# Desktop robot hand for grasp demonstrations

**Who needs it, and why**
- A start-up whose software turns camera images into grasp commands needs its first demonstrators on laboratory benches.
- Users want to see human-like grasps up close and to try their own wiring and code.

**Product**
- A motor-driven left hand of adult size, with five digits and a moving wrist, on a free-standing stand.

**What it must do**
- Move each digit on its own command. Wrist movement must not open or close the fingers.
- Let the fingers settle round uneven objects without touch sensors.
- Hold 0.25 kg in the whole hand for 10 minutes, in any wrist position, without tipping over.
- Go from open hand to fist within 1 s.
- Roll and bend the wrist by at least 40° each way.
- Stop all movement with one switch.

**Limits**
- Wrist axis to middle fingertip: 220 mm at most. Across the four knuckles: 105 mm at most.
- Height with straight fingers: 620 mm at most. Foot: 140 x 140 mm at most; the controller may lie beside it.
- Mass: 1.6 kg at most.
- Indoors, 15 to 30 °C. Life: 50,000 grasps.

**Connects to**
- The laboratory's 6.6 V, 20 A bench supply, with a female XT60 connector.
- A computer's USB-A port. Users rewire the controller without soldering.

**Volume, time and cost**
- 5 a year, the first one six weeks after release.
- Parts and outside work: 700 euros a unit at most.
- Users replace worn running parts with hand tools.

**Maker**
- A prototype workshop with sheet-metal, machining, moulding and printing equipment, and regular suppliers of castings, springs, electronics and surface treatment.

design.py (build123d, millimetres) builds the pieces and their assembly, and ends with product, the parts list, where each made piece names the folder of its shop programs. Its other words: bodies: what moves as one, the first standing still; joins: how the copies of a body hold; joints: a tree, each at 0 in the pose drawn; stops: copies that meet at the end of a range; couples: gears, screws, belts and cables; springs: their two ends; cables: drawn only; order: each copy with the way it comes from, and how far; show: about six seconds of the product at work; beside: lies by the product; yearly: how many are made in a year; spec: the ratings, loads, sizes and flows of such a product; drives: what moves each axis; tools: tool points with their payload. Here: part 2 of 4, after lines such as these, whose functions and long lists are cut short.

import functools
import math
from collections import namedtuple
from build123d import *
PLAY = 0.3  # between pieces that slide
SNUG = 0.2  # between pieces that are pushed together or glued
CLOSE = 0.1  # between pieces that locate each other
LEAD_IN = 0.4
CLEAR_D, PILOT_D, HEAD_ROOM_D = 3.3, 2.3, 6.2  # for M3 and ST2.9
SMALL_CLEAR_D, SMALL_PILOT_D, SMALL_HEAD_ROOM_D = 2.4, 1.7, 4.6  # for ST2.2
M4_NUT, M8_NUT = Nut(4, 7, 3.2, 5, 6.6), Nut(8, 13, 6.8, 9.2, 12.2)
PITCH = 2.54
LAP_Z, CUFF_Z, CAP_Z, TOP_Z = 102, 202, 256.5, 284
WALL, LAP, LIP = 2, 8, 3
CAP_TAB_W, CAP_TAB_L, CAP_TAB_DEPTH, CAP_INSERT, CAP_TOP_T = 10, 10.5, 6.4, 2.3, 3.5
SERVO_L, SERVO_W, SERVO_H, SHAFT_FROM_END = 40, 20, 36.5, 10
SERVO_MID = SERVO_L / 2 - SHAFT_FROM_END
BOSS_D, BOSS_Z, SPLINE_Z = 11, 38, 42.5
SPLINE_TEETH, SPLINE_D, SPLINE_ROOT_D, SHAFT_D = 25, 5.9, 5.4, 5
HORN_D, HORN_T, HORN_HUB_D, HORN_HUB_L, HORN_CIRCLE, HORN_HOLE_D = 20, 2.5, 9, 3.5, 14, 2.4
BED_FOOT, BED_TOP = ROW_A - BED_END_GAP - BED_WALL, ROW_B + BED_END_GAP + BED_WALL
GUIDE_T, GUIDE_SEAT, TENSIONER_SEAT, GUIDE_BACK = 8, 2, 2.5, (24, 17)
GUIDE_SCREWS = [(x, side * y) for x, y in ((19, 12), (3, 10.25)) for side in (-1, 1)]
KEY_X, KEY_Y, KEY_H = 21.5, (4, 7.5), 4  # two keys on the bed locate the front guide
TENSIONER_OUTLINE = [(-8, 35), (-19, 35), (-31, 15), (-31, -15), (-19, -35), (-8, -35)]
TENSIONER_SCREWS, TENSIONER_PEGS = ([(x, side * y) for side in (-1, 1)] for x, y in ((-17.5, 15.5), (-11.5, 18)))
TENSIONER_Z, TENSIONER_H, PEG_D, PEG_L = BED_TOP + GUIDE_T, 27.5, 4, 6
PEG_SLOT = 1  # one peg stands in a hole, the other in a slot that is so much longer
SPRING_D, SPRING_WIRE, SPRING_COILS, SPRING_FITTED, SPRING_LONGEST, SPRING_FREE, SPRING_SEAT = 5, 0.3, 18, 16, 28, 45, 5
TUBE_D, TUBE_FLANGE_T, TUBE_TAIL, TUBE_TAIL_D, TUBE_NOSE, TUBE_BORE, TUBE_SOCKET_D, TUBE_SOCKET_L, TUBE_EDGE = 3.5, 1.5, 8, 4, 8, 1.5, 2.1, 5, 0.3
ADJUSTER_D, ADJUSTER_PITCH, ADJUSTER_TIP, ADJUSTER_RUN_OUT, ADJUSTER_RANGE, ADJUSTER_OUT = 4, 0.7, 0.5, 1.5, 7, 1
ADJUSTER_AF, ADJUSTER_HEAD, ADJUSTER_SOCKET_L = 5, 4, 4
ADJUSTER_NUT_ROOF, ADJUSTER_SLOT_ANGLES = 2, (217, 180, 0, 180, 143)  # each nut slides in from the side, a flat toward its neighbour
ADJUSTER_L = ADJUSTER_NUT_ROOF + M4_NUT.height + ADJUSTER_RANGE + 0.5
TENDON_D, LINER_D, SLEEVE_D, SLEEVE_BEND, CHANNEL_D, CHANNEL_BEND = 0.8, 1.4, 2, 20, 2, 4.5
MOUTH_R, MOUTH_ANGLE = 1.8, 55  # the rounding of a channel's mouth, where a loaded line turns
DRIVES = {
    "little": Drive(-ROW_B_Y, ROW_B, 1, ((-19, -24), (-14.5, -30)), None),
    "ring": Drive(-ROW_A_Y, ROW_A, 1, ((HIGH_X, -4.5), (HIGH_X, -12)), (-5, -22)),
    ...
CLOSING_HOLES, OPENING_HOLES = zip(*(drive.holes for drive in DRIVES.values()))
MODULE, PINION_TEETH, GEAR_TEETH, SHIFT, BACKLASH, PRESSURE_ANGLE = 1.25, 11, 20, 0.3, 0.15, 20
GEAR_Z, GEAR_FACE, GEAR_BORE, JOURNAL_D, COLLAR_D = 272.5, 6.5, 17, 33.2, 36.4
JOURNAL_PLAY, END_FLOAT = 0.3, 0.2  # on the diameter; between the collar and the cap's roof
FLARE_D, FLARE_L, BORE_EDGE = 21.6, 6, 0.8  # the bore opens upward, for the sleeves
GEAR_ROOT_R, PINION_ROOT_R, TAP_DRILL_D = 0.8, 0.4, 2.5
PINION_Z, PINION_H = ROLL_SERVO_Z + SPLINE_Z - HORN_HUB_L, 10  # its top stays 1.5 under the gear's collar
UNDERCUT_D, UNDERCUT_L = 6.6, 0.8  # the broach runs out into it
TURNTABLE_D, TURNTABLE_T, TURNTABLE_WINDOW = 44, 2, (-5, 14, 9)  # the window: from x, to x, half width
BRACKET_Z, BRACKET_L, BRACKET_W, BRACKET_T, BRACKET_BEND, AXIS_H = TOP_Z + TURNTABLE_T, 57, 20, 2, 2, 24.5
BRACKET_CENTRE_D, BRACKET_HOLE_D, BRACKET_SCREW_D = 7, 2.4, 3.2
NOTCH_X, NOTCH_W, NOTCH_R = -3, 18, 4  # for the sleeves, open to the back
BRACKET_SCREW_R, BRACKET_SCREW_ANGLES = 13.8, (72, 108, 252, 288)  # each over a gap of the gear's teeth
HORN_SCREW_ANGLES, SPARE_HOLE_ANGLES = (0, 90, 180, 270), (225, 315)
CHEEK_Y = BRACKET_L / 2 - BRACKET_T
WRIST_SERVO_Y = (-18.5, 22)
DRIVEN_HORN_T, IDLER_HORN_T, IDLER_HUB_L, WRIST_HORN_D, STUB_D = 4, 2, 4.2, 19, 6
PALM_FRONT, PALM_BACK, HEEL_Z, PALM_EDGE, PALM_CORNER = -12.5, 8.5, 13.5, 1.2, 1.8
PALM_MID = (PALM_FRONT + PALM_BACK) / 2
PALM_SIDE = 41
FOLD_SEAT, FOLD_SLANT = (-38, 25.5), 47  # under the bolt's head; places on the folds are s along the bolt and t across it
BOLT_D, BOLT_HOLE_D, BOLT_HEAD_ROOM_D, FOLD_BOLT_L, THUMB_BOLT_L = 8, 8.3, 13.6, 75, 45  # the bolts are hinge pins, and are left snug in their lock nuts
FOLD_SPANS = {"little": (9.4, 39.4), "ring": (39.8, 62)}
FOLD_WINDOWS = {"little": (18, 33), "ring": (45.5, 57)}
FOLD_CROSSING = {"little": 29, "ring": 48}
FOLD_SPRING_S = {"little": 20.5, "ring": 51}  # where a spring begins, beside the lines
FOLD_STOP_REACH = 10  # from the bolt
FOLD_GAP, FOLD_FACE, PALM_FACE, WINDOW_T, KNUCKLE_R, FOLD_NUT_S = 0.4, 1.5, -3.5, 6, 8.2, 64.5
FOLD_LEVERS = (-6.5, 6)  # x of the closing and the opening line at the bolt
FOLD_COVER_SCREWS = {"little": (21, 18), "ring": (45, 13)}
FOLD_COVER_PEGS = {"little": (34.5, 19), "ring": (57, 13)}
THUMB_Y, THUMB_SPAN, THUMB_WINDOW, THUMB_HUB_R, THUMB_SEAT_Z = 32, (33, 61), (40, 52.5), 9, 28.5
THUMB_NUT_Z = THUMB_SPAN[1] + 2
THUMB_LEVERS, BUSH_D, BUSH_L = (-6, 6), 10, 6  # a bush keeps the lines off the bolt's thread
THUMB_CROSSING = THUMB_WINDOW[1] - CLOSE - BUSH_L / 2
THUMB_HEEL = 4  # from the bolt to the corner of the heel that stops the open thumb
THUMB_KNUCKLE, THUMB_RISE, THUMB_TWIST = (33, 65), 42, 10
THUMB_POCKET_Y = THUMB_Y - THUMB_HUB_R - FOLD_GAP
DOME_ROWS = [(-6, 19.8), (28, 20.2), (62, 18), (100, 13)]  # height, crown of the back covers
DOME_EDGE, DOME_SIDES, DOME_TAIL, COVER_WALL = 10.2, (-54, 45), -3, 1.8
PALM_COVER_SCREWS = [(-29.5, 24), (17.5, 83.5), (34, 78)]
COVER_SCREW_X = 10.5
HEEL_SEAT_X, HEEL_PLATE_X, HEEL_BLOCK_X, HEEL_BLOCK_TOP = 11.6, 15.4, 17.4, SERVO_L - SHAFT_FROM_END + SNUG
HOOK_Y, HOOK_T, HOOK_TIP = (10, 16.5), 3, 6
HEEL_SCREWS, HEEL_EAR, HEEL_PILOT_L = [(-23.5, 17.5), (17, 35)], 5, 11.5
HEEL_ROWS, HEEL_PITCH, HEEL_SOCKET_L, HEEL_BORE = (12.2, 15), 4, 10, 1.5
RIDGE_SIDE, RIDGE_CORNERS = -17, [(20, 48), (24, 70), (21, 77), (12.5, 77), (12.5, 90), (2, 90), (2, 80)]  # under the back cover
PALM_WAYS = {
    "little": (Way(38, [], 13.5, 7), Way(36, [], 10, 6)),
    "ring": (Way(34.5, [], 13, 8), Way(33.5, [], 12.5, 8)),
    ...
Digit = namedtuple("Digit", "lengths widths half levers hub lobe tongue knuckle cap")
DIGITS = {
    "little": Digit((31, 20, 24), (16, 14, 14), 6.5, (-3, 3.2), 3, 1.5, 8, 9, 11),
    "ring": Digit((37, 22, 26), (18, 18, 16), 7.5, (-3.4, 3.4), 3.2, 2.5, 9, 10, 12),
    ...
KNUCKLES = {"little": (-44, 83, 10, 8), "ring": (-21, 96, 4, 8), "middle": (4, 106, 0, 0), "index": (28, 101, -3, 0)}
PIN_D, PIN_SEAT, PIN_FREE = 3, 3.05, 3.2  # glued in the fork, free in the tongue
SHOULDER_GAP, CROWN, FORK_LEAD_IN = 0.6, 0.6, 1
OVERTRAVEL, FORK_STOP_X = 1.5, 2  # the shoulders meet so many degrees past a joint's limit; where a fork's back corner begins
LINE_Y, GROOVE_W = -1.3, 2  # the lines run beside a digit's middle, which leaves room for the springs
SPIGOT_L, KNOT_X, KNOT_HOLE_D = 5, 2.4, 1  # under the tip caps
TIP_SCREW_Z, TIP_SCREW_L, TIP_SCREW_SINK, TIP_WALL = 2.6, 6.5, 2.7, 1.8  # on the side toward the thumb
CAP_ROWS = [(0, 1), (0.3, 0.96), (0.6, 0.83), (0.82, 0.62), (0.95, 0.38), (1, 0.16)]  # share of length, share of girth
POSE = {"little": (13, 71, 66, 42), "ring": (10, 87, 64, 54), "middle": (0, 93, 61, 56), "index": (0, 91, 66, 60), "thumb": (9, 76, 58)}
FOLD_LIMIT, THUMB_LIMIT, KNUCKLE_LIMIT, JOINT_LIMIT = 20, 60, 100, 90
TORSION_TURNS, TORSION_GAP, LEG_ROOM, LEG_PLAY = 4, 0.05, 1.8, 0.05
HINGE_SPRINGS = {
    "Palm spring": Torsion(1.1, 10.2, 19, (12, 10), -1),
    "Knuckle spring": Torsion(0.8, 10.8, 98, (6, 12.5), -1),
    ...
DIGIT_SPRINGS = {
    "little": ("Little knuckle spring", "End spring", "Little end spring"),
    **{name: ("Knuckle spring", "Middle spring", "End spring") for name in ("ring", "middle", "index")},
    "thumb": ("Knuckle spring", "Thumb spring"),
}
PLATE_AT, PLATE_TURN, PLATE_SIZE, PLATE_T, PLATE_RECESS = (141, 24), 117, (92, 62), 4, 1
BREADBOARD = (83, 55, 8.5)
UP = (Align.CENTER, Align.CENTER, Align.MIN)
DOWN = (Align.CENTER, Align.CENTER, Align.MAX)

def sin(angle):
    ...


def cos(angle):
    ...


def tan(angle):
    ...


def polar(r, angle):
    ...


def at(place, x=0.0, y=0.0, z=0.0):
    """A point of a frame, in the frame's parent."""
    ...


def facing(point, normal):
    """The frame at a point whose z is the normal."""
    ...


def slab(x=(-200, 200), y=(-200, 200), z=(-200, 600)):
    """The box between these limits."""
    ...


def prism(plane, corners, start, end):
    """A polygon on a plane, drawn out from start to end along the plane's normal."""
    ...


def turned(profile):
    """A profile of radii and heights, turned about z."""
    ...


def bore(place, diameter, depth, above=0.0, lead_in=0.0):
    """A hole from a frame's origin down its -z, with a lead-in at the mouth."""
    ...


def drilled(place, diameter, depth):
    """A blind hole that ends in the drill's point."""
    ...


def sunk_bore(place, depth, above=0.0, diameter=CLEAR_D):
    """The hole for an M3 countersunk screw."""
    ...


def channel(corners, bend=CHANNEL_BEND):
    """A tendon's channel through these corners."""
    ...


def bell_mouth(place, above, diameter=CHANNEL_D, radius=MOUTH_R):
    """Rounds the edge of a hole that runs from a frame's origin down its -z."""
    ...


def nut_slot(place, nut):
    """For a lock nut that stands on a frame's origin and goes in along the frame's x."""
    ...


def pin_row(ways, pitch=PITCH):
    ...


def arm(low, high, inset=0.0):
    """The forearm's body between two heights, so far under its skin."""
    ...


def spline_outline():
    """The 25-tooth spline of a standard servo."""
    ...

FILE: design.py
def make_front_guide():
    """Gathers the ten lines, and bears their sleeves' thrust: through springs for the opening lines, through the tensioner for the closing ones."""
    back_x, back_y = GUIDE_BACK
    with BuildPart() as guide:
        with BuildSketch(Plane.XY.offset(BED_TOP)) as outline:
            Polygon(*TENSIONER_OUTLINE, (back_x, -back_y), (back_x, back_y), align=None)
            fillet(outline.vertices(), 3)
        extrude(amount=GUIDE_T)
        add(slab((KEY_X - SNUG, 40), (-KEY_Y[1] - SNUG, KEY_Y[1] + SNUG)), mode=Mode.SUBTRACT)
        for x, y in CLOSING_HOLES + OPENING_HOLES:
            mouth = facing((x, y, BED_TOP), (0, 0, -1))
            add([bore(mouth, CHANNEL_D, GUIDE_T), bell_mouth(mouth, 1)], mode=Mode.SUBTRACT)
        add([bore(Pos(x, y, TENSIONER_Z), SPRING_D + 2 * SNUG, SPRING_SEAT, lead_in=2 * LEAD_IN) for x, y in OPENING_HOLES], mode=Mode.SUBTRACT)
        add(bore(Pos(*TENSIONER_PEGS[1], TENSIONER_Z), PEG_D + SNUG, GUIDE_T, lead_in=LEAD_IN), mode=Mode.SUBTRACT)
        with BuildSketch(Plane.XY.offset(TENSIONER_Z)):
            with Locations(TENSIONER_PEGS[0]):
                SlotCenterToCenter(PEG_SLOT, PEG_D + SNUG, rotation=90)
        extrude(amount=-GUIDE_T, mode=Mode.SUBTRACT)
        chamfer(guide.edges(Select.LAST).group_by(Axis.Z)[-1], LEAD_IN)
        add([bore(Pos(x, y, TENSIONER_Z), CLEAR_D, GUIDE_T) for x, y in GUIDE_SCREWS + TENSIONER_SCREWS], mode=Mode.SUBTRACT)
        add([bore(Pos(x, y, TENSIONER_Z), HEAD_ROOM_D, GUIDE_SEAT) for x, y in GUIDE_SCREWS], mode=Mode.SUBTRACT)
        add([bore(Pos(x, y, BED_TOP + TENSIONER_SEAT), HEAD_ROOM_D, TENSIONER_SEAT) for x, y in TENSIONER_SCREWS], mode=Mode.SUBTRACT)
    return guide.part


# The adjusters' nuts lie collar down, so that each screw meets the metal thread first
ADJUSTER_NUTS = [Pos(x, y, TENSIONER_Z + TENSIONER_H - ADJUSTER_NUT_ROOF) * Rot(0, 0, angle) * Rot(180, 0, 0) for (x, y), angle in zip(CLOSING_HOLES, ADJUSTER_SLOT_ANGLES)]


def make_tensioner():
    """In five long bores, springs push the opening sleeves forward and so keep those lines taut. Five slots hold the nuts of the closing sleeves' adjusters,
    which a spanner reaches once the forearm's cover is off. It is loaded upside down, and the front guide then goes on over its pegs."""
    wide, narrow = SPRING_D / 2 + SNUG, TUBE_D / 2 + SNUG
    with BuildPart() as block:
        with BuildSketch(Plane.XY.offset(TENSIONER_Z)) as outline:
            Polygon(*TENSIONER_OUTLINE, align=None)
            fillet(outline.vertices(), 3)
        extrude(amount=TENSIONER_H)
        add(arm(TENSIONER_Z - 1, TENSIONER_Z + TENSIONER_H + 1, WALL + 2 * PLAY), mode=Mode.INTERSECT)
        with Locations(*[(x, y, TENSIONER_Z) for x, y in TENSIONER_PEGS]):
            Cylinder(PEG_D / 2, PEG_L, align=DOWN)
        chamfer(block.edges().group_by(Axis.Z)[0], 2 * LEAD_IN)
        stop = SPRING_LONGEST + TUBE_FLANGE_T - SPRING_SEAT
        profile = [(0, 0), (wide + LEAD_IN, 0), (wide, LEAD_IN), (wide, stop - SNUG), (narrow, stop - SNUG + wide - narrow), (narrow, TENSIONER_H), (0, TENSIONER_H)]
        add([Pos(x, y, TENSIONER_Z) * turned(profile) for x, y in OPENING_HOLES], mode=Mode.SUBTRACT)
        add([bore(Pos(x, y, TENSIONER_Z + TENSIONER_H), ADJUSTER_D + PLAY, TENSIONER_H, lead_in=PLAY) for x, y in CLOSING_HOLES], mode=Mode.SUBTRACT)
        add([nut_slot(place * Pos(0, 0, -SNUG), M4_NUT) for place in ADJUSTER_NUTS], mode=Mode.SUBTRACT)
        add([bore(facing((x, y, TENSIONER_Z), (0, 0, -1)), PILOT_D, 10, lead_in=0.2) for x, y in TENSIONER_SCREWS], mode=Mode.SUBTRACT)
    return block.part


def make_spring():
    with BuildPart() as spring:
        with BuildSketch():
            Circle(SPRING_D / 2)
            Circle(SPRING_D / 2 - SPRING_WIRE, mode=Mode.SUBTRACT)
        extrude(amount=SPRING_FITTED)
    return spring.part


def make_sleeve_tube():
    """Takes an opening sleeve's end, which the line's pull keeps seated; its tail bottoms before the spring goes solid. Origin under the flange."""
    r, tail, top = TUBE_D / 2, TUBE_TAIL_D / 2, TUBE_FLANGE_T + TUBE_NOSE
    with BuildPart() as tube:
        with BuildSketch(Plane.XZ):
            Polygon((0, -TUBE_TAIL), (tail, -TUBE_TAIL), (tail, 0), (SPRING_D / 2, 0), (SPRING_D / 2, TUBE_FLANGE_T), (r, TUBE_FLANGE_T), (r, top - TUBE_EDGE), (r - TUBE_EDGE, top), (0, top), align=None)
        revolve(axis=Axis.Z)
        add(drilled(Pos(0, 0, top), TUBE_SOCKET_D, TUBE_SOCKET_L), mode=Mode.SUBTRACT)
        add(bore(facing((0, 0, -TUBE_TAIL), (0, 0, -1)), TUBE_BORE, TUBE_TAIL + top, lead_in=TUBE_EDGE), mode=Mode.SUBTRACT)  # no edge for the line to chafe on
    return tube.part


def make_sleeve_adjuster():
    """A hollow M4 screw, with a socket for a closing sleeve's end in its head. Origin under the head."""
    with BuildPart() as adjuster:
        Cylinder(ADJUSTER_D / 2, ADJUSTER_L, align=DOWN)
        chamfer(adjuster.edges().group_by(Axis.Z)[0], ADJUSTER_TIP)
        with BuildSketch():
            RegularPolygon(ADJUSTER_AF / 2, 6, major_radius=False)
        extrude(amount=ADJUSTER_HEAD)
        add(drilled(Pos(0, 0, ADJUSTER_HEAD), TUBE_SOCKET_D, ADJUSTER_SOCKET_L), mode=Mode.SUBTRACT)
        add(bore(facing((0, 0, -ADJUSTER_L), (0, 0, -1)), TUBE_BORE, ADJUSTER_L + ADJUSTER_HEAD, lead_in=TUBE_EDGE), mode=Mode.SUBTRACT)
    return adjuster.part


# ================================================================ wrist

def tooth_form(teeth, shift):
    """The root's radius, and five places on an involute flank as radius and angle from the tooth's middle."""
    pitch_r = MODULE * teeth / 2
    base_r, tip_r = pitch_r * cos(PRESSURE_ANGLE), pitch_r + MODULE * (shift + 0.95)
    involute = lambda r: math.sqrt((r / base_r) ** 2 - 1) - math.acos(base_r / r)
    at_pitch = (MODULE * (math.pi / 2 + 2 * shift * tan(PRESSURE_ANGLE)) - BACKLASH) / (2 * pitch_r)
    radii = [base_r + (tip_r - base_r) * k / 4 for k in range(5)]
    return pitch_r + MODULE * (shift - 1.25), [(r, math.degrees(at_pitch + involute(pitch_r) - involute(r))) for r in radii]


def gear_outline(teeth, shift, root_fillet):
    """The first tooth lies on +x."""
    root_r, flank = tooth_form(teeth, shift)
    (base_r, at_base), (tip_r, at_tip) = flank[0], flank[-1]
    with BuildSketch() as outline:
        with BuildLine():
            for mid in (360 * k / teeth for k in range(teeth)):
                for side in (-1, 1):
                    Line(polar(root_r, mid + side * at_base), polar(base_r, mid + side * at_base))
                    Spline(*[polar(r, mid + side * half) for r, half in flank])
                ThreePointArc(polar(tip_r, mid - at_tip), polar(tip_r, mid), polar(tip_r, mid + at_tip))
                Line(polar(root_r, mid + at_base), polar(root_r, mid + 360 / teeth - at_base))
        make_face()
        fillet([corner for corner in outline.vertices() if math.hypot(corner.X, corner.Y) < root_r + 0.01], root_fillet)
    return outline.sketch


def make_roll_pinion():
    """Origin at its lower face."""
    with BuildPart() as pinion:
        extrude(gear_outline(PINION_TEETH, SHIFT, PINION_ROOT_R), amount=PINION_H, dir=(0, 0, 1))
        extrude(spline_outline(), amount=HORN_HUB_L, mode=Mode.SUBTRACT)
        add(bore(Pos(0, 0, HORN_HUB_L), UNDERCUT_D, UNDERCUT_L), mode=Mode.SUBTRACT)
        add(sunk_bore(Pos(0, 0, PINION_H), PINION_H), mode=Mode.SUBTRACT)
    return pinion.part


GEAR_H = TOP_Z - GEAR_Z
COLLAR_Z = GEAR_H - CAP_TOP_T - END_FLOAT
JOURNAL_PROFILE = [(JOURNAL_D / 2 - LEAD_IN, GEAR_H), (JOURNAL_D / 2, GEAR_H - LEAD_IN), (JOURNAL_D / 2, COLLAR_Z), (COLLAR_D / 2, COLLAR_Z), (COLLAR_D / 2, GEAR_FACE)]
BRACKET_SCREWS = [polar(BRACKET_SCREW_R, angle) for angle in BRACKET_SCREW_ANGLES]


def gear_taps():
    return [Pos(at(GEAR_PHASE.inverse(), x, y, GEAR_H)) for x, y in BRACKET_SCREWS]


def make_roll_gear():
    """Hollow for the sleeves. Its journal runs greased in the cap, and its collar under the cap's roof. Origin at its lower face."""
    r = GEAR_BORE / 2
    with BuildPart() as gear:
        extrude(gear_outline(GEAR_TEETH, -SHIFT, GEAR_ROOT_R), amount=GEAR_FACE, dir=(0, 0, 1))
        with BuildSketch(Plane.XZ):
            Polygon((0, GEAR_H), *JOURNAL_PROFILE, (0, GEAR_FACE), align=None)
        revolve(axis=Axis.Z)
        add(turned([(0, 0), (r + BORE_EDGE, 0), (r, BORE_EDGE), (r, GEAR_H - FLARE_L), (FLARE_D / 2, GEAR_H), (0, GEAR_H)]), mode=Mode.SUBTRACT)
        add([bore(place, 3, GEAR_H - GEAR_FACE) for place in gear_taps()], mode=Mode.SUBTRACT)
    return gear.part


def make_turntable():
    """Clamped between bracket and gear, it rides greased on the cap and carries the hand's weight. Origin on its lower face."""
    start, end, half = TURNTABLE_WINDOW
    with BuildPart() as table:
        with BuildSketch():
            Circle(TURNTABLE_D / 2)
            RectangleRounded(BRACKET_W, BRACKET_L, 3)
            with Locations(((start + end) / 2, 0)):
                RectangleRounded(end - start, 2 * half, NOTCH_R, mode=Mode.SUBTRACT)
        extrude(amount=TURNTABLE_T)
        chamfer(table.edges().group_by(Axis.Z)[0], 0.3)
        chamfer(table.faces().sort_by(Axis.Z)[-1].inner_wires()[0].edges(), 2 * LEAD_IN)
        add([bore(Pos(x, y, TURNTABLE_T), CLEAR_D, TURNTABLE_T) for x, y in BRACKET_SCREWS], mode=Mode.SUBTRACT)
    return table.part


GEAR_PHASE = Rot(0, 0, 180 / GEAR_TEETH)


def cheek_holes(angles):
    """Places on a cheek, from the bend axis."""
    return [(HORN_CIRCLE / 2 * cos(angle), HORN_CIRCLE / 2 * sin(angle)) for angle in angles]


def make_wrist_bracket():
    """Origin under the middle of its web."""
    with BuildPart() as bracket:
        with BuildSketch(Plane.YZ):
            with Locations((0, BRACKET_L / 2)):
                RectangleRounded(BRACKET_L, BRACKET_L, BRACKET_BEND + BRACKET_T)
                RectangleRounded(2 * CHEEK_Y, 2 * CHEEK_Y, BRACKET_BEND, mode=Mode.SUBTRACT)
        extrude(amount=BRACKET_W / 2, both=True)
        with BuildSketch(Plane.XZ):
            with Locations((0, AXIS_H)):
                Rectangle(2 * BRACKET_W, 2 * BRACKET_L, align=(Align.CENTER, Align.MIN))
                Circle(BRACKET_W / 2, mode=Mode.SUBTRACT)
                Circle(BRACKET_CENTRE_D / 2)
                with Locations(*cheek_holes(HORN_SCREW_ANGLES + SPARE_HOLE_ANGLES)):
                    Circle(BRACKET_HOLE_D / 2)
        extrude(amount=BRACKET_L, both=True, mode=Mode.SUBTRACT)
        with BuildSketch():
            with Locations((NOTCH_X, 0)):
                RectangleRounded(BRACKET_W, NOTCH_W, NOTCH_R, align=(Align.MIN, Align.CENTER))
            with Locations(*BRACKET_SCREWS):
                Circle(BRACKET_SCREW_D / 2)
        extrude(amount=BRACKET_T, mode=Mode.SUBTRACT)
    return bracket.part


NEAR_CHEEK = Plane.XZ.offset(CHEEK_Y).location
FAR_CHEEK = Plane(origin=(0, CHEEK_Y, 0), x_dir=(-1, 0, 0), z_dir=(0, 1, 0)).location
HORN_WEB = 1  # under the head of a wrist horn's centre screw
HORN_SINK = 2.5


def make_wrist_servo_case():
    """Double-shaft servo; origin on the bend axis."""
    with BuildPart() as case:
        with BuildSketch(Plane.XZ.offset(-WRIST_SERVO_Y[0])):
            with Locations((0, SERVO_MID)):
                RectangleRounded(SERVO_W, SERVO_L, 1.5)
        extrude(amount=WRIST_SERVO_Y[0] - WRIST_SERVO_Y[1])
        add(bore(facing((0, WRIST_SERVO_Y[0] - 2.5, 0), (0, -1, 0)), BOSS_D, 3))
        add(bore(FAR_CHEEK * Pos(0, 0, -HORN_SINK), STUB_D, 3))
        add(bore(FAR_CHEEK * Pos(0, 0, -HORN_SINK), 3, 7.5), mode=Mode.SUBTRACT)
        add(bore(facing((0, WRIST_SERVO_Y[0] - 2.5, 0), (0, -1, 0)), SHAFT_D + 0.1, 8), mode=Mode.SUBTRACT)
    return case.part


WRIST_SPLINE_TOP = -HORN_SINK - HORN_WEB


def make_wrist_servo_output():
    """Origin on the inner face of the near cheek."""
    nose = CHEEK_Y + WRIST_SERVO_Y[0] - 2.5
    with BuildPart() as output:
        extrude(Pos(0, 0, WRIST_SPLINE_TOP) * spline_outline(), amount=-nose - WRIST_SPLINE_TOP + 0.1)
        add(bore(Pos(0, 0, WRIST_SPLINE_TOP - 1), SHAFT_D, nose + WRIST_SPLINE_TOP + 6.9))
        add(bore(Pos(0, 0, WRIST_SPLINE_TOP), 3, 7), mode=Mode.SUBTRACT)
    return output.part


def wrist_horn(thickness, hub):
    with BuildPart() as horn:
        Cylinder(WRIST_HORN_D / 2, thickness, align=DOWN)
        Cylinder(HORN_HUB_D / 2, hub, align=DOWN)
        add(bore(Pos(), BRACKET_CENTRE_D, HORN_SINK), mode=Mode.SUBTRACT)
        add([bore(Pos(x, y), 2, thickness) for x, y in cheek_holes(HORN_SCREW_ANGLES)], mode=Mode.SUBTRACT)
    return horn.part


def make_driven_horn():
    with BuildPart() as horn:
        add(wrist_horn(DRIVEN_HORN_T, HORN_SINK + 2.7))
        add(bore(Pos(), 3.2, 6), mode=Mode.SUBTRACT)
        extrude(Pos(0, 0, WRIST_SPLINE_TOP) * spline_outline(), amount=-3, mode=Mode.SUBTRACT)
    return horn.part


def make_idler_horn():
    with BuildPart() as horn:
        add(wrist_horn(IDLER_HORN_T, IDLER_HUB_L))
        add(bore(Pos(), STUB_D + 0.1, IDLER_HUB_L), mode=Mode.SUBTRACT)
    return horn.part


# ================================================================ hinge springs: a spring's z is its axis, and its fixed leg joins the coil on +x

def coil_turns(spring):
    return TORSION_TURNS + spring.wound / 360


def coil_length(spring):
    return coil_turns(spring) * (spring.wire + TORSION_GAP) + spring.wire


def legs(spring):
    """The frames where the fixed and the moving leg leave the coil: x outward from the axis, z along the leg."""
    r, rise = spring.coil / 2, (spring.wire / 2, coil_length(spring) - spring.wire / 2)
    return [Rot(0, 0, spring.hand * turn) * Plane(origin=(r, 0, z), x_dir=(1, 0, 0), z_dir=(0, spring.hand * way, 0)).location for turn, z, way in zip((0, spring.wound), rise, (-1, 1))]


def leg_room(spring, end, across=(-LEG_ROOM / 2, LEG_ROOM / 2)):
    """The square hole for the fixed leg (0) or the moving one (1), between two heights about the wire. The leg bears on its outer wall."""
    up, wall = spring.hand * (1, -1)[end], spring.wire / 2 + LEG_PLAY
    return legs(spring)[end] * slab((wall - LEG_ROOM, wall), sorted(up * height for height in across), (0, spring.legs[end] + PLAY))


def hinge_spring(name):
    spring = HINGE_SPRINGS[name]
    pitch = spring.wire + TORSION_GAP
    with BuildPart() as wound:
        with BuildLine() as coil:
            Helix(pitch, pitch * coil_turns(spring), spring.coil / 2, center=(0, 0, spring.wire / 2), lefthand=spring.hand < 0)
        with BuildSketch(Plane(legs(spring)[0])):
            Circle(spring.wire / 2)
        sweep(path=coil.wire(), is_frenet=True)
        for end, length in zip(wound.faces().filter_by(GeomType.PLANE).sort_by(Axis.Z), spring.legs):
            extrude(end, amount=length)
    return wound.part


def make_palm_spring():
    return hinge_spring("Palm spring")


def make_knuckle_spring():
    return hinge_spring("Knuckle spring")


def make_little_knuckle_spring():
    return hinge_spring("Little knuckle spring")


def make_thumb_spring():
    return hinge_spring("Thumb spring")


def make_middle_spring():
    return hinge_spring("Middle spring")


def make_end_spring():
    return hinge_spring("End spring")


def make_little_end_spring():
    return hinge_spring("Little end spring")


# ================================================================ digits: a link runs along z from its pin, which lies along y; it bends toward -x

# A digit's sizes at one of its pins; way is the side of the pin, along z, on which the tongue's own piece lies
Pivot = namedtuple("Pivot", [*Digit._fields, "way", "angle", "limit", "spring"])
JOINTS = {name: [Pivot(*(digit if k else digit._replace(tongue=digit.knuckle)), 1 if k else -1, angle, JOINT_LIMIT if k or name == "thumb" else KNUCKLE_LIMIT, HINGE_SPRINGS[spring])
                 for k, (angle, spring) in enumerate(zip(POSE[name][1:], DIGIT_SPRINGS[name]))] for name, digit in DIGITS.items()}


def reach(digit):
    """From a pin to the shoulder behind it."""
    return digit.half + SHOULDER_GAP


def shoulder_slope(joint):
    """On the palm's side both shoulders slope so that their edges meet just past the joint's limit."""
    return tan((joint.limit + OVERTRAVEL) / 2) - reach(joint) / joint.half


def finger_section(z, width, digit, back=0.0, share=1.0):
    """A link's section; back raises its dorsal side."""
    depth = 2 * digit.half + back
    with BuildSketch(Plane.XY.offset(z)) as section:
        with Locations((back / 2, 0)):
            RectangleRounded(depth * share, width * share, (min(depth, width) / 2 - 1.8) * share)
    return section.sketch


def relief(joint, way, y0, y1, pin=0.0):
    """The room about a pin, up to the shoulder on the side that way names."""
    far = way * reach(joint)
    corners = [(16, -way * 16), (16, far), (0, far), (-16, far + way * 16 * shoulder_slope(joint)), (-16, -way * 16)]
    return prism(Plane.XZ, [(x, pin + z) for x, z in corners], -y1, -y0)


def round_end(joint, way, back_too, pin=0.0):
    """What is cut off a link's end so that it can swing; a fork keeps its back corner, which stops the joint when straight."""
    back = 16 if back_too else FORK_STOP_X
    with BuildPart() as waste:
        with BuildSketch(Plane.XZ):
            with Locations((0, pin)):
                Polygon((-16, 0), (back, 0), (back, -way * 16), (-16, -way * 16), align=None)
                Circle(joint.half + 0.25, mode=Mode.SUBTRACT)
        extrude(amount=16, both=True)
        if not back_too:
            add(prism(Plane.XZ, [(joint.half + 2, pin - way * (joint.half - 4.5)), (joint.half + 2, pin - way * 16), (joint.half - 9.5, pin - way * 16)], -16, 16))
    return waste.part


def pin_hole(diameter, pin=0.0):
    return bore(facing((0, 16, pin), (0, 1, 0)), diameter, 32)


def spring_place(joint, turn=None):
    """The floor of a spring's pocket in the tongue's frame; the fixed leg's slot is turned by the preload."""
    spring = joint.spring
    floor = Plane(origin=(0, joint.tongue / 2 + CLOSE - coil_length(spring), 0), x_dir=(1, 0, 0), z_dir=(0, 1, 0)).location
    return floor * Rot(0, 0, spring.hand * (joint.angle - spring.wound if turn is None else turn))


def spring_pocket(joint):
    """In the side of a tongue, under the fork's cheek: a ring round an arbor, a slot for the fixed leg, and a shallow fan in which the moving leg swings."""
    spring, depth = joint.spring, coil_length(joint.spring)
    widest = spring.coil * coil_turns(spring) / TORSION_TURNS + spring.wire
    tightest = spring.coil * coil_turns(spring) / (coil_turns(spring) + (joint.limit - joint.angle) / 360) - spring.wire
    preload, beside = spring.wound - joint.angle, math.degrees(math.acos((spring.coil + spring.wire) / (widest + 2 * PLAY)))
    with BuildPart() as pocket:
        with BuildSketch(Plane.XY.offset(depth)):
            Polygon((0, 0), *[polar(3 * joint.half, spring.hand * (beside - 5 + share * (preload + joint.limit + 85 - beside))) for share in (0, 0.5, 1)], align=None)
            Circle(joint.half + PLAY, mode=Mode.INTERSECT)
        extrude(amount=spring.wire + PLAY, dir=(0, 0, -1))
        Cylinder(widest / 2 + SNUG, depth, align=UP)
        add(leg_room(spring, 0, (-spring.wire / 2, depth - spring.wire / 2)))
        Cylinder(0.9 * tightest / 2, depth, align=UP, mode=Mode.SUBTRACT)
    return spring_place(joint) * pocket.part


def fork_slot(joint, way, pin):
    """The room for a tongue, with a lead-in round the inside of both cheeks."""
    slot, rim = joint.tongue / 2 + PLAY, joint.half + 0.3
    with BuildPart() as room:
        add(relief(joint, way, -slot - FORK_LEAD_IN, slot + FORK_LEAD_IN, pin))
        for side in (-1, 1):
            for y, radius in ((slot, rim - FORK_LEAD_IN), (slot + 2 * FORK_LEAD_IN, rim + FORK_LEAD_IN)):
                with BuildSketch(Plane.XZ.offset(side * y)):
                    with Locations((0, pin + way * 2 * rim)):
                        SlotCenterToCenter(4 * rim, 2 * radius, rotation=90)
            loft(ruled=True, mode=Mode.SUBTRACT)
    return room.part


def fork_cuts(joint, pin=0.0):
    spring, way = joint.spring, -joint.way
    top = spring.wire / 2 + PLAY - CLOSE
    leg = Pos(0, 0, pin) * spring_place(joint, -spring.wound) * leg_room(spring, 1, (top - LEG_ROOM, top))
    return [round_end(joint, way, False, pin), fork_slot(joint, way, pin), leg, pin_hole(PIN_SEAT, pin)]


def groove(joint):
    """Lets the lines run past the hub of a tongue. The hub is drawn out toward the nose, so that the opening line's lever grows with the bend as the closing line's does."""
    with BuildPart() as room:
        add(relief(joint, joint.way, LINE_Y - GROOVE_W / 2, LINE_Y + GROOVE_W / 2))
        with BuildSketch(Plane.XZ):
            with Locations((0, -joint.way * joint.lobe / 2)):
                SlotCenterToCenter(joint.lobe, 2 * joint.hub - TENDON_D, rotation=90)
        extrude(amount=16, both=True, mode=Mode.SUBTRACT)
    return room.part


def tongue_cuts(joint):
    side = joint.tongue / 2
    return [round_end(joint, 1, True), relief(joint, 1, side, 16), relief(joint, 1, -16, -side), groove(joint), spring_pocket(joint), pin_hole(PIN_FREE)]


def mouth_z(joint):
    """From a pin to the rim of the closing line's mouth, in the sloping shoulder."""
    return reach(joint) + (CHANNEL_D / 2 + MOUTH_R * (1 - cos(MOUTH_ANGLE)) - joint.levers[0]) * shoulder_slope(joint)


def closing_mouth(joint, way, pin=0.0, lean=0.0):
    """The rounding that the closing line bears on when the joint is bent."""
    return bell_mouth(facing((joint.levers[0], LINE_Y, pin + way * mouth_z(joint)), (-lean, 0, -way)), SHOULDER_GAP)


def straight_channels(near, far, length):
    return [*[bore(Pos(x, LINE_Y, length - near.half + 1), CHANNEL_D, length - 2 * near.half + 2) for x in near.levers], closing_mouth(near, 1), closing_mouth(far, -1, length)]


def first_link(name):
    """Forked at both ends, and a little barrelled."""
    digit, (near, far) = DIGITS[name], JOINTS[name][:2]
    length, (root, end), over = digit.lengths[0], digit.widths[:2], reach(digit) - CLOSE
    with BuildPart() as link:
        loft([finger_section(-over, root - 0.6, digit, -0.6), finger_section(length / 2, (root + end) / 2 + 0.6, digit, CROWN), finger_section(length + over, end - 0.6, digit, -0.6)])
        for cut in fork_cuts(near) + fork_cuts(far, length) + straight_channels(near, far, length):
            add(cut, mode=Mode.SUBTRACT)
    return link.part


def middle_link(name):
    digit, (near, far) = DIGITS[name], JOINTS[name][1:]
    length, (root, end), over = digit.lengths[1], digit.widths[1:], reach(digit) - CLOSE
    with BuildPart() as link:
        loft([finger_section(z, width, digit) for z, width in ((-over, root), (reach(digit), root), (length - 3, end), (length + over, end))], ruled=True)
        for cut in tongue_cuts(near) + fork_cuts(far, length) + straight_channels(near, far, length):
            add(cut, mode=Mode.SUBTRACT)
    return link.part


def cap_seat(digit):
    """How far the tip cap's rim lies from the last pin."""
    return digit.lengths[-1] - digit.cap


def spigot_d(digit):
    return min(2 * digit.half, digit.widths[-1]) - 4.6


def tip_screw(digit):
    """The seat of the screw's head, from the cap's rim; the spigot's flat lies TIP_WALL under it."""
    return facing((0, digit.widths[-1] / 2 - TIP_SCREW_SINK, TIP_SCREW_Z), (0, 1, 0))


def beyond_flat(digit, start):
    return slab(y=(tip_screw(digit).position.Y - TIP_WALL, 20), z=(start, 40))


def knot_way(joint, side):
    """The ends of a line's straight channel in the end link: its mouth, and the knot's seat on the spigot."""
    return Vector(joint.levers[side], LINE_Y, (mouth_z(joint), reach(joint))[side]), Vector((-KNOT_X, KNOT_X)[side], LINE_Y, cap_seat(joint) + SPIGOT_L)


def end_link(name):
    """Each channel narrows to a drilled hole through the spigot. A figure-eight knot sits on each hole, and the two tails are tied together over the bridge between them."""
    joint = JOINTS[name][-1]
    width, seat = joint.widths[-1], cap_seat(joint)
    with BuildPart() as link:
        loft([finger_section(z, w, joint) for z, w in ((-reach(joint), width), (reach(joint) + 3, width), (seat, width - 0.6))], ruled=True)
        with Locations((0, 0, seat)):
            Cylinder(spigot_d(joint) / 2, SPIGOT_L, align=UP)
        add(beyond_flat(joint, seat), mode=Mode.SUBTRACT)
        chamfer(link.edges().group_by(Axis.Z)[-1], LEAD_IN)
        for cut in tongue_cuts(joint):
            add(cut, mode=Mode.SUBTRACT)
        for side in (0, 1):
            mouth, knot = knot_way(joint, side)
            run, start = knot - mouth, facing(mouth, mouth - knot)
            add([drilled(start * Pos(0, 0, 1), CHANNEL_D, run.length + 1 - SPIGOT_L), bore(start, KNOT_HOLE_D, run.length + 1)], mode=Mode.SUBTRACT)
            if side == 0:
                add(closing_mouth(joint, 1, lean=run.X / run.Z), mode=Mode.SUBTRACT)
        add(bore(Pos(0, 0, seat) * tip_screw(joint), SMALL_PILOT_D, TIP_SCREW_L + 1), mode=Mode.SUBTRACT)
    return link.part


def tip_cap(name):
    """Screwed on over the knots, against the spigot's flat; origin in its rim."""
    digit = DIGITS[name]
    r, screw = spigot_d(digit) / 2 + SNUG, tip_screw(digit)
    with BuildPart() as cap:
        loft([finger_section(z * digit.cap, digit.widths[-1] - 0.6, digit, share=share) for z, share in CAP_ROWS])
        add(turned([(0, 0), (r + 0.3, 0), (r, 0.3), (r, SPIGOT_L + 1), (KNOT_X - 0.6, SPIGOT_L + r), (0, SPIGOT_L + r)]) - beyond_flat(digit, -1), mode=Mode.SUBTRACT)
        add(bore(screw, SMALL_CLEAR_D, TIP_WALL), mode=Mode.SUBTRACT)
        with BuildSketch(Plane.XZ.offset(-screw.position.Y)):
            SlotCenterToCenter(2 * TIP_SCREW_Z, SMALL_HEAD_ROOM_D, rotation=90)
        extrude(amount=-TIP_SCREW_SINK, mode=Mode.SUBTRACT)
    return cap.part


def make_little_first_link():
    return first_link("little")


def make_little_middle_link():
    return middle_link("little")


def make_little_end_link():
    return end_link("little")


def make_little_tip():
    return tip_cap("little")


def make_ring_first_link():
    return first_link("ring")


def make_ring_middle_link():
    return middle_link("ring")


def make_ring_end_link():
    return end_link("ring")


def make_ring_tip():
    return tip_cap("ring")


def make_middle_first_link():
    return first_link("middle")


def make_middle_middle_link():
    return middle_link("middle")


def make_middle_end_link():
    return end_link("middle")

def make_middle_tip():
    return tip_cap("middle")


def make_index_first_link():
    return first_link("index")


def make_index_middle_link():
    return middle_link("index")


def make_index_end_link():
    return end_link("index")


def make_index_tip():
    return tip_cap("index")


def make_thumb_first_link():
    return first_link("thumb")


def make_thumb_end_link():
    return end_link("thumb")


def make_thumb_tip():
    return tip_cap("thumb")


# ================================================================ palm

FOLD_AXIS = Vector(0, cos(FOLD_SLANT), sin(FOLD_SLANT))
FOLD = Plane(origin=(0, *FOLD_SEAT), x_dir=(-1, 0, 0), z_dir=FOLD_AXIS).location  # y is t and z is s
THUMB_PIVOT = Pos(PALM_MID, THUMB_Y, 0)
KNUCKLE = {name: Pos(PALM_MID, y, z) * Rot(splay, 0, 0) * Rot(0, 0, twist) for name, (y, z, splay, twist) in KNUCKLES.items()}
KNUCKLE["thumb"] = THUMB_PIVOT * Pos(0, *THUMB_KNUCKLE) * Rot(THUMB_RISE - 90, 0, 0) * Rot(0, 0, THUMB_TWIST)
FOLD_START, FOLD_END = FOLD_SPANS["little"][0] - FOLD_GAP, FOLD_SPANS["ring"][1] + FOLD_GAP
HEEL_CORNER_T = (HEEL_Z - FOLD_SEAT[1]) / cos(FOLD_SLANT)
# The palm springs sit on the two bolts, in the windows of the folds and of the thumb base; each has a leg in the palm and a leg in its carrier
PALM_SPRING = HINGE_SPRINGS["Palm spring"]
SPRING_SEATS = {name: FOLD * Pos(0, 0, s) * Rot(0, 0, 180) for name, s in FOLD_SPRING_S.items()}
SPRING_SEATS["thumb"] = THUMB_PIVOT * Pos(0, 0, THUMB_CROSSING - BUSH_L / 2 - CLOSE) * Rot(180, 0, 0)


def palm_spring_place(name):
    return SPRING_SEATS[name] * Rot(0, 0, PALM_SPRING.wound - POSE[name][0])


def carrier_leg_room(name):
    return SPRING_SEATS[name] * Rot(0, 0, PALM_SPRING.wound) * leg_room(PALM_SPRING, 1)


def on_fold(s, t):
    """y and z of a place s along the fold bolt and t across it."""
    point = at(FOLD, 0, t, s)
    return point.Y, point.Z


def shoulder(name):
    """y and z of both ends of the shoulder under a knuckle, the thumb's side first."""
    digit = DIGITS[name]
    return [tuple(at(KNUCKLE[name], 0, side * (digit.widths[0] / 2 + 0.4), -reach(digit)))[1:] for side in (1, -1)]


def heel_y(name):
    return (list(DRIVES).index(name) - 2) * HEEL_PITCH


def crossing(name, side):
    """Where a line passes the first bolt or pin after the palm, which way it runs there, and how far before that its liner ends."""
    if name in FOLD_SPANS:
        return Vector(FOLD_LEVERS[side], *on_fold(FOLD_CROSSING[name], 0)), Vector(0, -sin(FOLD_SLANT), cos(FOLD_SLANT)), WINDOW_T + 0.5
    if name == "thumb":
        return at(THUMB_PIVOT, THUMB_LEVERS[side], 0, THUMB_CROSSING), Vector(0, 1, 0), THUMB_Y - THUMB_POCKET_Y + MOUTH_R * (1 - side)
    joint, knuckle = JOINTS[name][0], KNUCKLE[name]
    return at(knuckle, joint.levers[side], LINE_Y), at(knuckle, 0, 0, 1) - knuckle.position, (mouth_z(joint) + MOUTH_R, reach(joint))[side]


def palm_way(name, side, beyond=3.0):
    """A line's corners from the heel plate through the palm, to so far beyond its liner's end."""
    way, (point, direction, liner) = PALM_WAYS[name][side], crossing(name, side)
    start = [Vector(HEEL_ROWS[side], heel_y(name), z) for z in (HEEL_BLOCK_TOP - 2, way.rise)]
    return start + [Vector(corner) for corner in way.between] + [point - direction * back for back in (way.before, liner - beyond)]


def carrier_ways(name):
    """Corners of both lines in a fold or in the thumb base, from its window to its knuckle."""
    digit, ways = DIGITS[name], []
    for lever, x in zip(digit.levers, THUMB_LEVERS if name == "thumb" else FOLD_LEVERS):
        if name == "thumb":
            start = [at(THUMB_PIVOT, x, v, THUMB_CROSSING) for v in (3, 9)]
        else:
            start = [Vector(x, *on_fold(FOLD_CROSSING[name], t)) for t in (3, 10)]
        ways.append(start + [at(KNUCKLE[name], lever, LINE_Y, -z) for z in (reach(digit) + 6, digit.half - 1)])
    return ways


def knuckle_room(name):
    joint = JOINTS[name][0]
    return KNUCKLE[name] * relief(joint, -1, -joint.widths[0] / 2 - 3, joint.widths[0] / 2 + 3)


def knuckle_tongue(name):
    joint = JOINTS[name][0]
    with BuildPart() as tongue:
        with BuildSketch(Plane.XZ):
            Circle(joint.half - 0.2)
            Rectangle(2 * joint.half - 0.4, reach(joint) + 4, align=(Align.CENTER, Align.MAX))
        extrude(amount=joint.tongue / 2, both=True)
        add([groove(joint), spring_pocket(joint), pin_hole(PIN_FREE)], mode=Mode.SUBTRACT)
    return KNUCKLE[name] * tongue.part


def blunt_prism(outline, start, end):
    """An outline in y and z, its outer corners rounded, drawn out along x."""
    with BuildPart() as piece:
        with BuildSketch(Plane.YZ.offset(start)):
            Polygon(*outline, align=None)
            offset(amount=-PALM_CORNER, kind=Kind.INTERSECTION)
            offset(amount=PALM_CORNER, kind=Kind.ARC)
        extrude(amount=end - start, dir=(1, 0, 0))
    return piece.part


def palm_plate(outline):
    """A piece of the palm: its outline drawn through the palm's thickness, the front edges broken."""
    with BuildPart() as plate:
        add(blunt_prism(outline, PALM_FRONT, PALM_BACK))
        chamfer(plate.faces().sort_by(Axis.X)[0].edges(), PALM_EDGE)
    return plate.part


def gable(place, diameter, low, high):
    """The roof that lets a lying hole in the palm print without support."""
    foot, ridge = (diameter / 2 - 0.05) * cos(45), diameter / 2 + 0.4
    plane = Plane(origin=place.position, x_dir=(1, 0, 0), z_dir=at(place, 0, 0, 1) - place.position)
    return prism(plane, [(foot, -foot), (ridge, ridge - 2 * foot), (ridge, 2 * foot - ridge), (foot, foot)], low, high)


FOLD_NUT = FOLD * Pos(0, 0, FOLD_NUT_S) * Rot(0, 0, 180)
THUMB_NUT = THUMB_PIVOT * Pos(0, 0, THUMB_NUT_Z)
FOLD_BOLT = facing((0, *FOLD_SEAT), -FOLD_AXIS)
THUMB_BOLT = THUMB_PIVOT * Pos(0, 0, THUMB_SEAT_Z) * Rot(180, 0, 0)
BOSS_OUTLINE = [on_fold(FOLD_START, 10), on_fold(0, 12.5), on_fold(0, HEEL_CORNER_T)]
MIDDLE_ROOT = on_fold(FOLD_END, 14.5)
FOLD_OUTLINES = {
    "little": [on_fold(FOLD_SPANS["little"][0], FOLD_FACE), on_fold(FOLD_SPANS["little"][1], FOLD_FACE), on_fold(FOLD_SPANS["little"][1], 27), *shoulder("little"), on_fold(FOLD_SPANS["little"][0], 10.5)],
    "ring": [on_fold(FOLD_SPANS["ring"][0], FOLD_FACE), on_fold(FOLD_SPANS["ring"][1], FOLD_FACE), on_fold(FOLD_SPANS["ring"][1], 19), *shoulder("ring"), on_fold(43, 27), on_fold(FOLD_SPANS["ring"][0], 17)],
}


def back_place(y, z, x=PALM_BACK):
    return facing((x, y, z), (1, 0, 0))


def ridge():
    """Rises from the palm's back under the cover. The lines make their first bend in it, and its lower face is the shoulder that takes the sleeves' thrust from the heel plate."""
    ear_y, ear_z = HEEL_SCREWS[1][0] - HEEL_EAR - SNUG, HEEL_SCREWS[1][1] + HEEL_EAR + SNUG
    along_folds = [on_fold(s, PALM_FACE - SNUG) for s in (FOLD_NUT_S + 2, FOLD_CROSSING["little"] - 4)]
    outline = [(RIDGE_SIDE, HEEL_BLOCK_TOP), (ear_y, HEEL_BLOCK_TOP), (ear_y, ear_z), (HEEL_SCREWS[1][0], ear_z), *RIDGE_CORNERS, *along_folds]
    return prism(Plane.YZ, outline, PALM_BACK - 1, 30) & dome(COVER_WALL + PLAY)


def thumb_stop():
    """The wedge in the palm's pocket that the flank of the thumb base meets at the end of its swing."""
    flank = [tuple(at(THUMB_PIVOT * Rot(0, 0, THUMB_LIMIT), -THUMB_HUB_R, v))[:2] for v in (0, 2 * THUMB_HUB_R)]
    wedge = prism(Plane.XY, [*flank, (flank[1][0], THUMB_POCKET_Y - 1), (flank[0][0], THUMB_POCKET_Y - 1)], *THUMB_SPAN) & slab(x=(PALM_FRONT, 0))
    return wedge - bore(THUMB_PIVOT * Pos(0, 0, THUMB_SPAN[1]), 2 * (THUMB_HUB_R + PLAY), 40) - slab(z=THUMB_WINDOW)


def fold_stop():
    """The ledge on the palm's slanted edge that the faces of both folds meet at the end of their swing."""
    flank = [tuple(at(Rot(0, 0, -FOLD_LIMIT), u, FOLD_FACE))[:2] for u in (KNUCKLE_R - 1, FOLD_STOP_REACH)]
    foot = -PALM_FRONT - PALM_EDGE
    return prism(Plane(FOLD), [*flank, (foot, PALM_FACE), (foot, PALM_FACE - 1), (flank[0][0], PALM_FACE - 1)], FOLD_START + PALM_EDGE, FOLD_END - PALM_EDGE)


def make_palm():
    index, middle = shoulder("index"), shoulder("middle")
    web = 88  # bottom of the notch between index and middle finger
    outline = [(PALM_SIDE, HEEL_Z), (PALM_SIDE, 78), index[0], index[1], (index[1][0] - 0.3, web), (middle[0][0], web), *middle, MIDDLE_ROOT,
               on_fold(FOLD_END, PALM_FACE), on_fold(FOLD_START, PALM_FACE), *BOSS_OUTLINE]
    with BuildPart() as palm:
        add(palm_plate(outline))
        add(ridge())
        add(fold_stop())
        add(bore(FOLD * Pos(0, 0, FOLD_END), 2 * (KNUCKLE_R + FOLD_GAP), FOLD_END - FOLD_START), mode=Mode.SUBTRACT)
        add(FOLD * slab((-20, -3), (-WINDOW_T, 0), (FOLD_START, FOLD_END)), mode=Mode.SUBTRACT)
        add(slab(y=(THUMB_POCKET_Y, 60), z=THUMB_SPAN), mode=Mode.SUBTRACT)
        add(thumb_stop())
        add(slab((-SERVO_W / 2, 20), (WRIST_SERVO_Y[0] - SNUG, WRIST_SERVO_Y[1] + SNUG), (0, HEEL_BLOCK_TOP)), mode=Mode.SUBTRACT)
        for name in ("index", "middle"):
            add(knuckle_room(name), mode=Mode.SUBTRACT)
            add(knuckle_tongue(name))
        add([bore(FOLD_BOLT, BOLT_HOLE_D, FOLD_BOLT_L + 1.5, lead_in=LEAD_IN), nut_slot(FOLD_NUT, M8_NUT)], mode=Mode.SUBTRACT)
        add([bore(THUMB_BOLT, BOLT_HOLE_D, THUMB_BOLT_L + 1.5), bore(THUMB_BOLT, BOLT_HEAD_ROOM_D, 0, above=20), nut_slot(THUMB_NUT, M8_NUT)], mode=Mode.SUBTRACT)
        for roof in ((FOLD_BOLT, BOLT_HOLE_D, -FOLD_NUT_S - 1, 1), (THUMB_BOLT, BOLT_HOLE_D, THUMB_SEAT_Z - THUMB_NUT_Z - 1, 1), (THUMB_BOLT, BOLT_HEAD_ROOM_D, 0, 20)):
            add(gable(*roof), mode=Mode.SUBTRACT)
        for name, ways in PALM_WAYS.items():
            for side, way in enumerate(ways):
                add(channel(palm_way(name, side, 4), way.bend), mode=Mode.SUBTRACT)
        add([KNUCKLE[name] * closing_mouth(JOINTS[name][0], -1) for name in ("index", "middle")], mode=Mode.SUBTRACT)
        add([palm_spring_place(name) * leg_room(PALM_SPRING, 0) for name in SPRING_SEATS], mode=Mode.SUBTRACT)
        add(bell_mouth(facing((PALM_MID + THUMB_LEVERS[0], THUMB_POCKET_Y, THUMB_CROSSING), (0, 1, 0)), 1), mode=Mode.SUBTRACT)
        add([bore(back_place(y, z), PILOT_D, HEEL_PILOT_L, lead_in=0.2) for y, z in HEEL_SCREWS], mode=Mode.SUBTRACT)
        add([bore(back_place(y, z), PILOT_D, 8.5, lead_in=0.2) for y, z in PALM_COVER_SCREWS], mode=Mode.SUBTRACT)
    return palm.part


def fold(name):
    (start, end), window = FOLD_SPANS[name], FOLD_WINDOWS[name]
    with BuildPart() as piece:
        add(bore(FOLD * Pos(0, 0, end), 2 * KNUCKLE_R, end - start))
        fillet(piece.edges().filter_by(GeomType.CIRCLE), PALM_EDGE)
        add(palm_plate(FOLD_OUTLINES[name]))
        add(FOLD * slab((-20, 20), (-12, WINDOW_T), window), mode=Mode.SUBTRACT)
        add(bore(FOLD * Pos(0, 0, start) * Rot(180, 0, 0), BOLT_HOLE_D, end - start, lead_in=LEAD_IN), mode=Mode.SUBTRACT)
        add(knuckle_room(name), mode=Mode.SUBTRACT)
        add(knuckle_tongue(name))
        for way in carrier_ways(name):
            add(channel(way), mode=Mode.SUBTRACT)
        add([KNUCKLE[name] * closing_mouth(JOINTS[name][0], -1), carrier_leg_room(name)], mode=Mode.SUBTRACT)
        add(bore(back_place(*on_fold(*FOLD_COVER_PEGS[name]), PALM_BACK + 1.6), 3, 2))
        add(bore(back_place(*on_fold(*FOLD_COVER_SCREWS[name])), PILOT_D, 8.5, lead_in=0.2), mode=Mode.SUBTRACT)
    return piece.part


def make_little_fold():
    return fold("little")


def make_ring_fold():
    return fold("ring")


def make_thumb_base():
    digit = DIGITS["thumb"]
    low, high = THUMB_SPAN[0] + PLAY, THUMB_SPAN[1] - PLAY
    root = Plane(origin=at(THUMB_PIVOT, 0, WINDOW_T + 2, (low + high) / 2), x_dir=(1, 0, 0), z_dir=(0, 1, 0))
    with BuildPart() as base:
        with BuildSketch(Plane.XY.offset(low)):
            with Locations(THUMB_PIVOT):
                Circle(THUMB_HUB_R)
                Rectangle(2 * THUMB_HUB_R, WINDOW_T + 2, align=(Align.CENTER, Align.MIN))
                floor = THUMB_POCKET_Y - THUMB_Y  # the heel rests on the pocket's floor when the thumb is open
                Polygon((0, 0), (0, PLAY - THUMB_HUB_R), (THUMB_HEEL / 2, floor), (THUMB_HEEL, floor), polar(THUMB_HUB_R - PLAY, -35), align=None)
        extrude(amount=high - low)
        with BuildSketch(root, mode=Mode.PRIVATE) as heel:
            RectangleRounded(2 * THUMB_HUB_R - 0.4, high - low - 0.4, 1.5)
        loft([heel.sketch, *[KNUCKLE["thumb"] * finger_section(-reach(digit) - back, digit.widths[0], digit) for back in (3.5, 0)]], ruled=True)
        add(slab(y=(0, THUMB_Y + WINDOW_T), z=THUMB_WINDOW), mode=Mode.SUBTRACT)
        add(bore(THUMB_PIVOT * Pos(0, 0, high), 29, 0, above=20), mode=Mode.SUBTRACT)  # clears the palm's upper lug
        add(bore(THUMB_PIVOT * Pos(0, 0, low) * Rot(180, 0, 0), BOLT_HOLE_D, high - low, lead_in=LEAD_IN), mode=Mode.SUBTRACT)
        add(knuckle_room("thumb"), mode=Mode.SUBTRACT)
        add(knuckle_tongue("thumb"))
        for way in carrier_ways("thumb"):
            add(channel(way), mode=Mode.SUBTRACT)
        add([KNUCKLE["thumb"] * closing_mouth(JOINTS["thumb"][0], -1), bell_mouth(facing(at(THUMB_PIVOT, THUMB_LEVERS[0], WINDOW_T, THUMB_CROSSING), (0, -1, 0)), 1)], mode=Mode.SUBTRACT)
        add(carrier_leg_room("thumb"), mode=Mode.SUBTRACT)
    return base.part


HEEL_SOCKETS = [facing((x, heel_y(name), HEEL_Z), (0, 0, -1)) for x in HEEL_ROWS for name in DIGITS]


def make_heel_plate():
    """Shuts the wrist servo into the palm, hooks under its case and takes the ends of the ten sleeves, which push it against the palm's ridge."""
    (near_y, near_z), (far_y, far_z) = HEEL_SCREWS
    block = 2 * HEEL_PITCH + 2.8
    with BuildPart() as plate:
        with BuildSketch(Plane.YZ.offset(PALM_BACK)) as outline:
            Polygon((near_y - 4, HEEL_Z), (far_y + HEEL_EAR, HEEL_Z), (far_y + HEEL_EAR, far_z + HEEL_EAR), (far_y - HEEL_EAR, far_z + HEEL_EAR), (far_y - HEEL_EAR, HEEL_BLOCK_TOP),
                    (near_y + HEEL_EAR, HEEL_BLOCK_TOP), (near_y - 4, near_z + 1), align=None)
            fillet([corner for corner in outline.vertices() if (corner.X, corner.Y) != (far_y - HEEL_EAR, HEEL_BLOCK_TOP)], 1.5)
        extrude(amount=HEEL_PLATE_X - PALM_BACK)
        add(slab((SERVO_W / 2, HEEL_BLOCK_X), (-block, block), (HEEL_Z, HEEL_BLOCK_TOP)))
        add(slab((0, SERVO_W / 2), (WRIST_SERVO_Y[0] - SNUG, 40), (0, HEEL_BLOCK_TOP)), mode=Mode.SUBTRACT)
        add(slab((HEEL_SEAT_X + 3, HEEL_BLOCK_X), (HOOK_Y[1], 40)) + slab((HEEL_SEAT_X + 3, HEEL_BLOCK_X), z=(HEEL_BLOCK_TOP, 50)), mode=Mode.SUBTRACT)  # clears the cover
        face, under = SERVO_W / 2, -SHAFT_FROM_END - SNUG
        hook = [(face, HEEL_Z + 1), (face, under), (HOOK_TIP, under), (HOOK_TIP, under - HOOK_T + 1), (HOOK_TIP + 1, under - HOOK_T), (face + 1.5, under - HOOK_T), (HEEL_PLATE_X, under + 1), (HEEL_PLATE_X, HEEL_Z + 1)]
        add(prism(Plane.XZ, hook, -HOOK_Y[1], -HOOK_Y[0]))
        for mouth in HEEL_SOCKETS:
            add([drilled(mouth, SLEEVE_D + SNUG, HEEL_SOCKET_L), bore(mouth, HEEL_BORE, 20)], mode=Mode.SUBTRACT)
        for y, z in HEEL_SCREWS:
            seat = back_place(y, z, HEEL_SEAT_X)
            add([bore(seat, CLEAR_D, 5), bore(seat, HEAD_ROOM_D, 0, above=6)], mode=Mode.SUBTRACT)
        add(slab((HEEL_SEAT_X, HEEL_BLOCK_X), z=(far_z, 50)), mode=Mode.SUBTRACT)  # the far screw's seat is open at the top
    return plate.part


@functools.cache
def dome(inset=0.0):
    """The back of the hand, which all three covers share."""
    with BuildPart() as back:
        for z, crown in DOME_ROWS:
            with BuildSketch(Plane.XY.offset(z)):
                with BuildLine():
                    ThreePointArc((DOME_EDGE - inset, DOME_SIDES[0]), (crown - inset, 0), (DOME_EDGE - inset, DOME_SIDES[1]))
                    Polyline((DOME_EDGE - inset, DOME_SIDES[1]), (0, DOME_SIDES[1]), (0, DOME_SIDES[0]), (DOME_EDGE - inset, DOME_SIDES[0]))
                make_face()
        loft()
    return back.part


def cover_screw_holes(y, z):
    seat = back_place(y, z, COVER_SCREW_X)
    return [bore(seat, CLEAR_D, 4), bore(seat, HEAD_ROOM_D, 0, above=12)]


def make_palm_cover():
    index, middle = shoulder("index"), shoulder("middle")
    outline = [(-19, DOME_TAIL), (19, DOME_TAIL), (25, HEEL_Z), (PALM_SIDE - 1, HEEL_Z + 6), (PALM_SIDE, 50), (PALM_SIDE, 78), index[0], index[1], *middle, MIDDLE_ROOT,
               on_fold(FOLD_END, -SNUG), on_fold(FOLD_START, -SNUG), *BOSS_OUTLINE]
    hollow = [(-17, DOME_TAIL - 1), (17, DOME_TAIL - 1), (23.5, HEEL_Z), (27, 24), (27, 86), (13, 92), (-2, 92), (-2, 82), on_fold(FOLD_END + 3, -2),
              on_fold(FOLD_END - 3, -2), on_fold(FOLD_END - 3, 1), on_fold(FOLD_START + 4, 1), (-21.4, 27.4), (-28, 18.4), (-28, HEEL_Z - 1), (-23, HEEL_Z - 1)]
    with BuildPart() as cover:
        add(blunt_prism(outline, PALM_BACK, 30) & dome())
        add(prism(Plane.YZ, hollow, 0, 30) & dome(COVER_WALL), mode=Mode.SUBTRACT)
        add(slab(x=(0, SERVO_W / 2 + 1), z=(-10, HEEL_Z)), mode=Mode.SUBTRACT)
        add(slab((0, HEEL_BLOCK_X + SNUG), (-11.2, 11.2), (HEEL_Z - 1, HEEL_BLOCK_TOP + 1)), mode=Mode.SUBTRACT)
        add(bore(back_place(*PALM_COVER_SCREWS[1], 30), 9, 30 - PALM_BACK) & dome(COVER_WALL / 2))
        for y, z in PALM_COVER_SCREWS:
            add(cover_screw_holes(y, z), mode=Mode.SUBTRACT)
    return cover.part


def fold_cover(name):
    start, end = FOLD_SPANS[name]
    with BuildPart() as cover:
        add(blunt_prism([on_fold(start, SNUG), on_fold(end, SNUG), *FOLD_OUTLINES[name][2:]], PALM_BACK, 30) & dome())
        add(cover_screw_holes(*on_fold(*FOLD_COVER_SCREWS[name])), mode=Mode.SUBTRACT)
        add(bore(back_place(*on_fold(*FOLD_COVER_PEGS[name]), PALM_BACK + 2), 3 + SNUG, 3), mode=Mode.SUBTRACT)
    return cover.part


def make_little_cover():
    return fold_cover("little")


def make_ring_cover():
    return fold_cover("ring")


# ================================================================ controller

def make_controller_plate():
    with BuildPart() as plate:
        with BuildSketch():
            RectangleRounded(*PLATE_SIZE, 3)
        extrude(amount=PLATE_T)
        chamfer(plate.edges().group_by(Axis.Z)[0], 0.5)
        with Locations((0, 0, PLATE_T)):
            Box(BREADBOARD[0] + 2 * SNUG, BREADBOARD[1] + 2 * SNUG, PLATE_RECESS, align=DOWN, mode=Mode.SUBTRACT)
    return plate.part


def make_breadboard():
    """Origin on its upper face."""
    rows = [side * (k + 1.5) * PITCH for side in (-1, 1) for k in range(5)]
    with BuildPart() as board:
        Box(*BREADBOARD, align=DOWN)
        with Locations(*[(0, y, 0) for y in (-7.2 * PITCH, 0, 7.2 * PITCH)]):
            Box(BREADBOARD[0], 2, 2, align=DOWN, mode=Mode.SUBTRACT)
        with Locations(*[(x, y, 0) for x in pin_row(30) for y in rows]):
            Box(0.68, 0.7, 6.5, align=DOWN, mode=Mode.SUBTRACT)
    return board.part
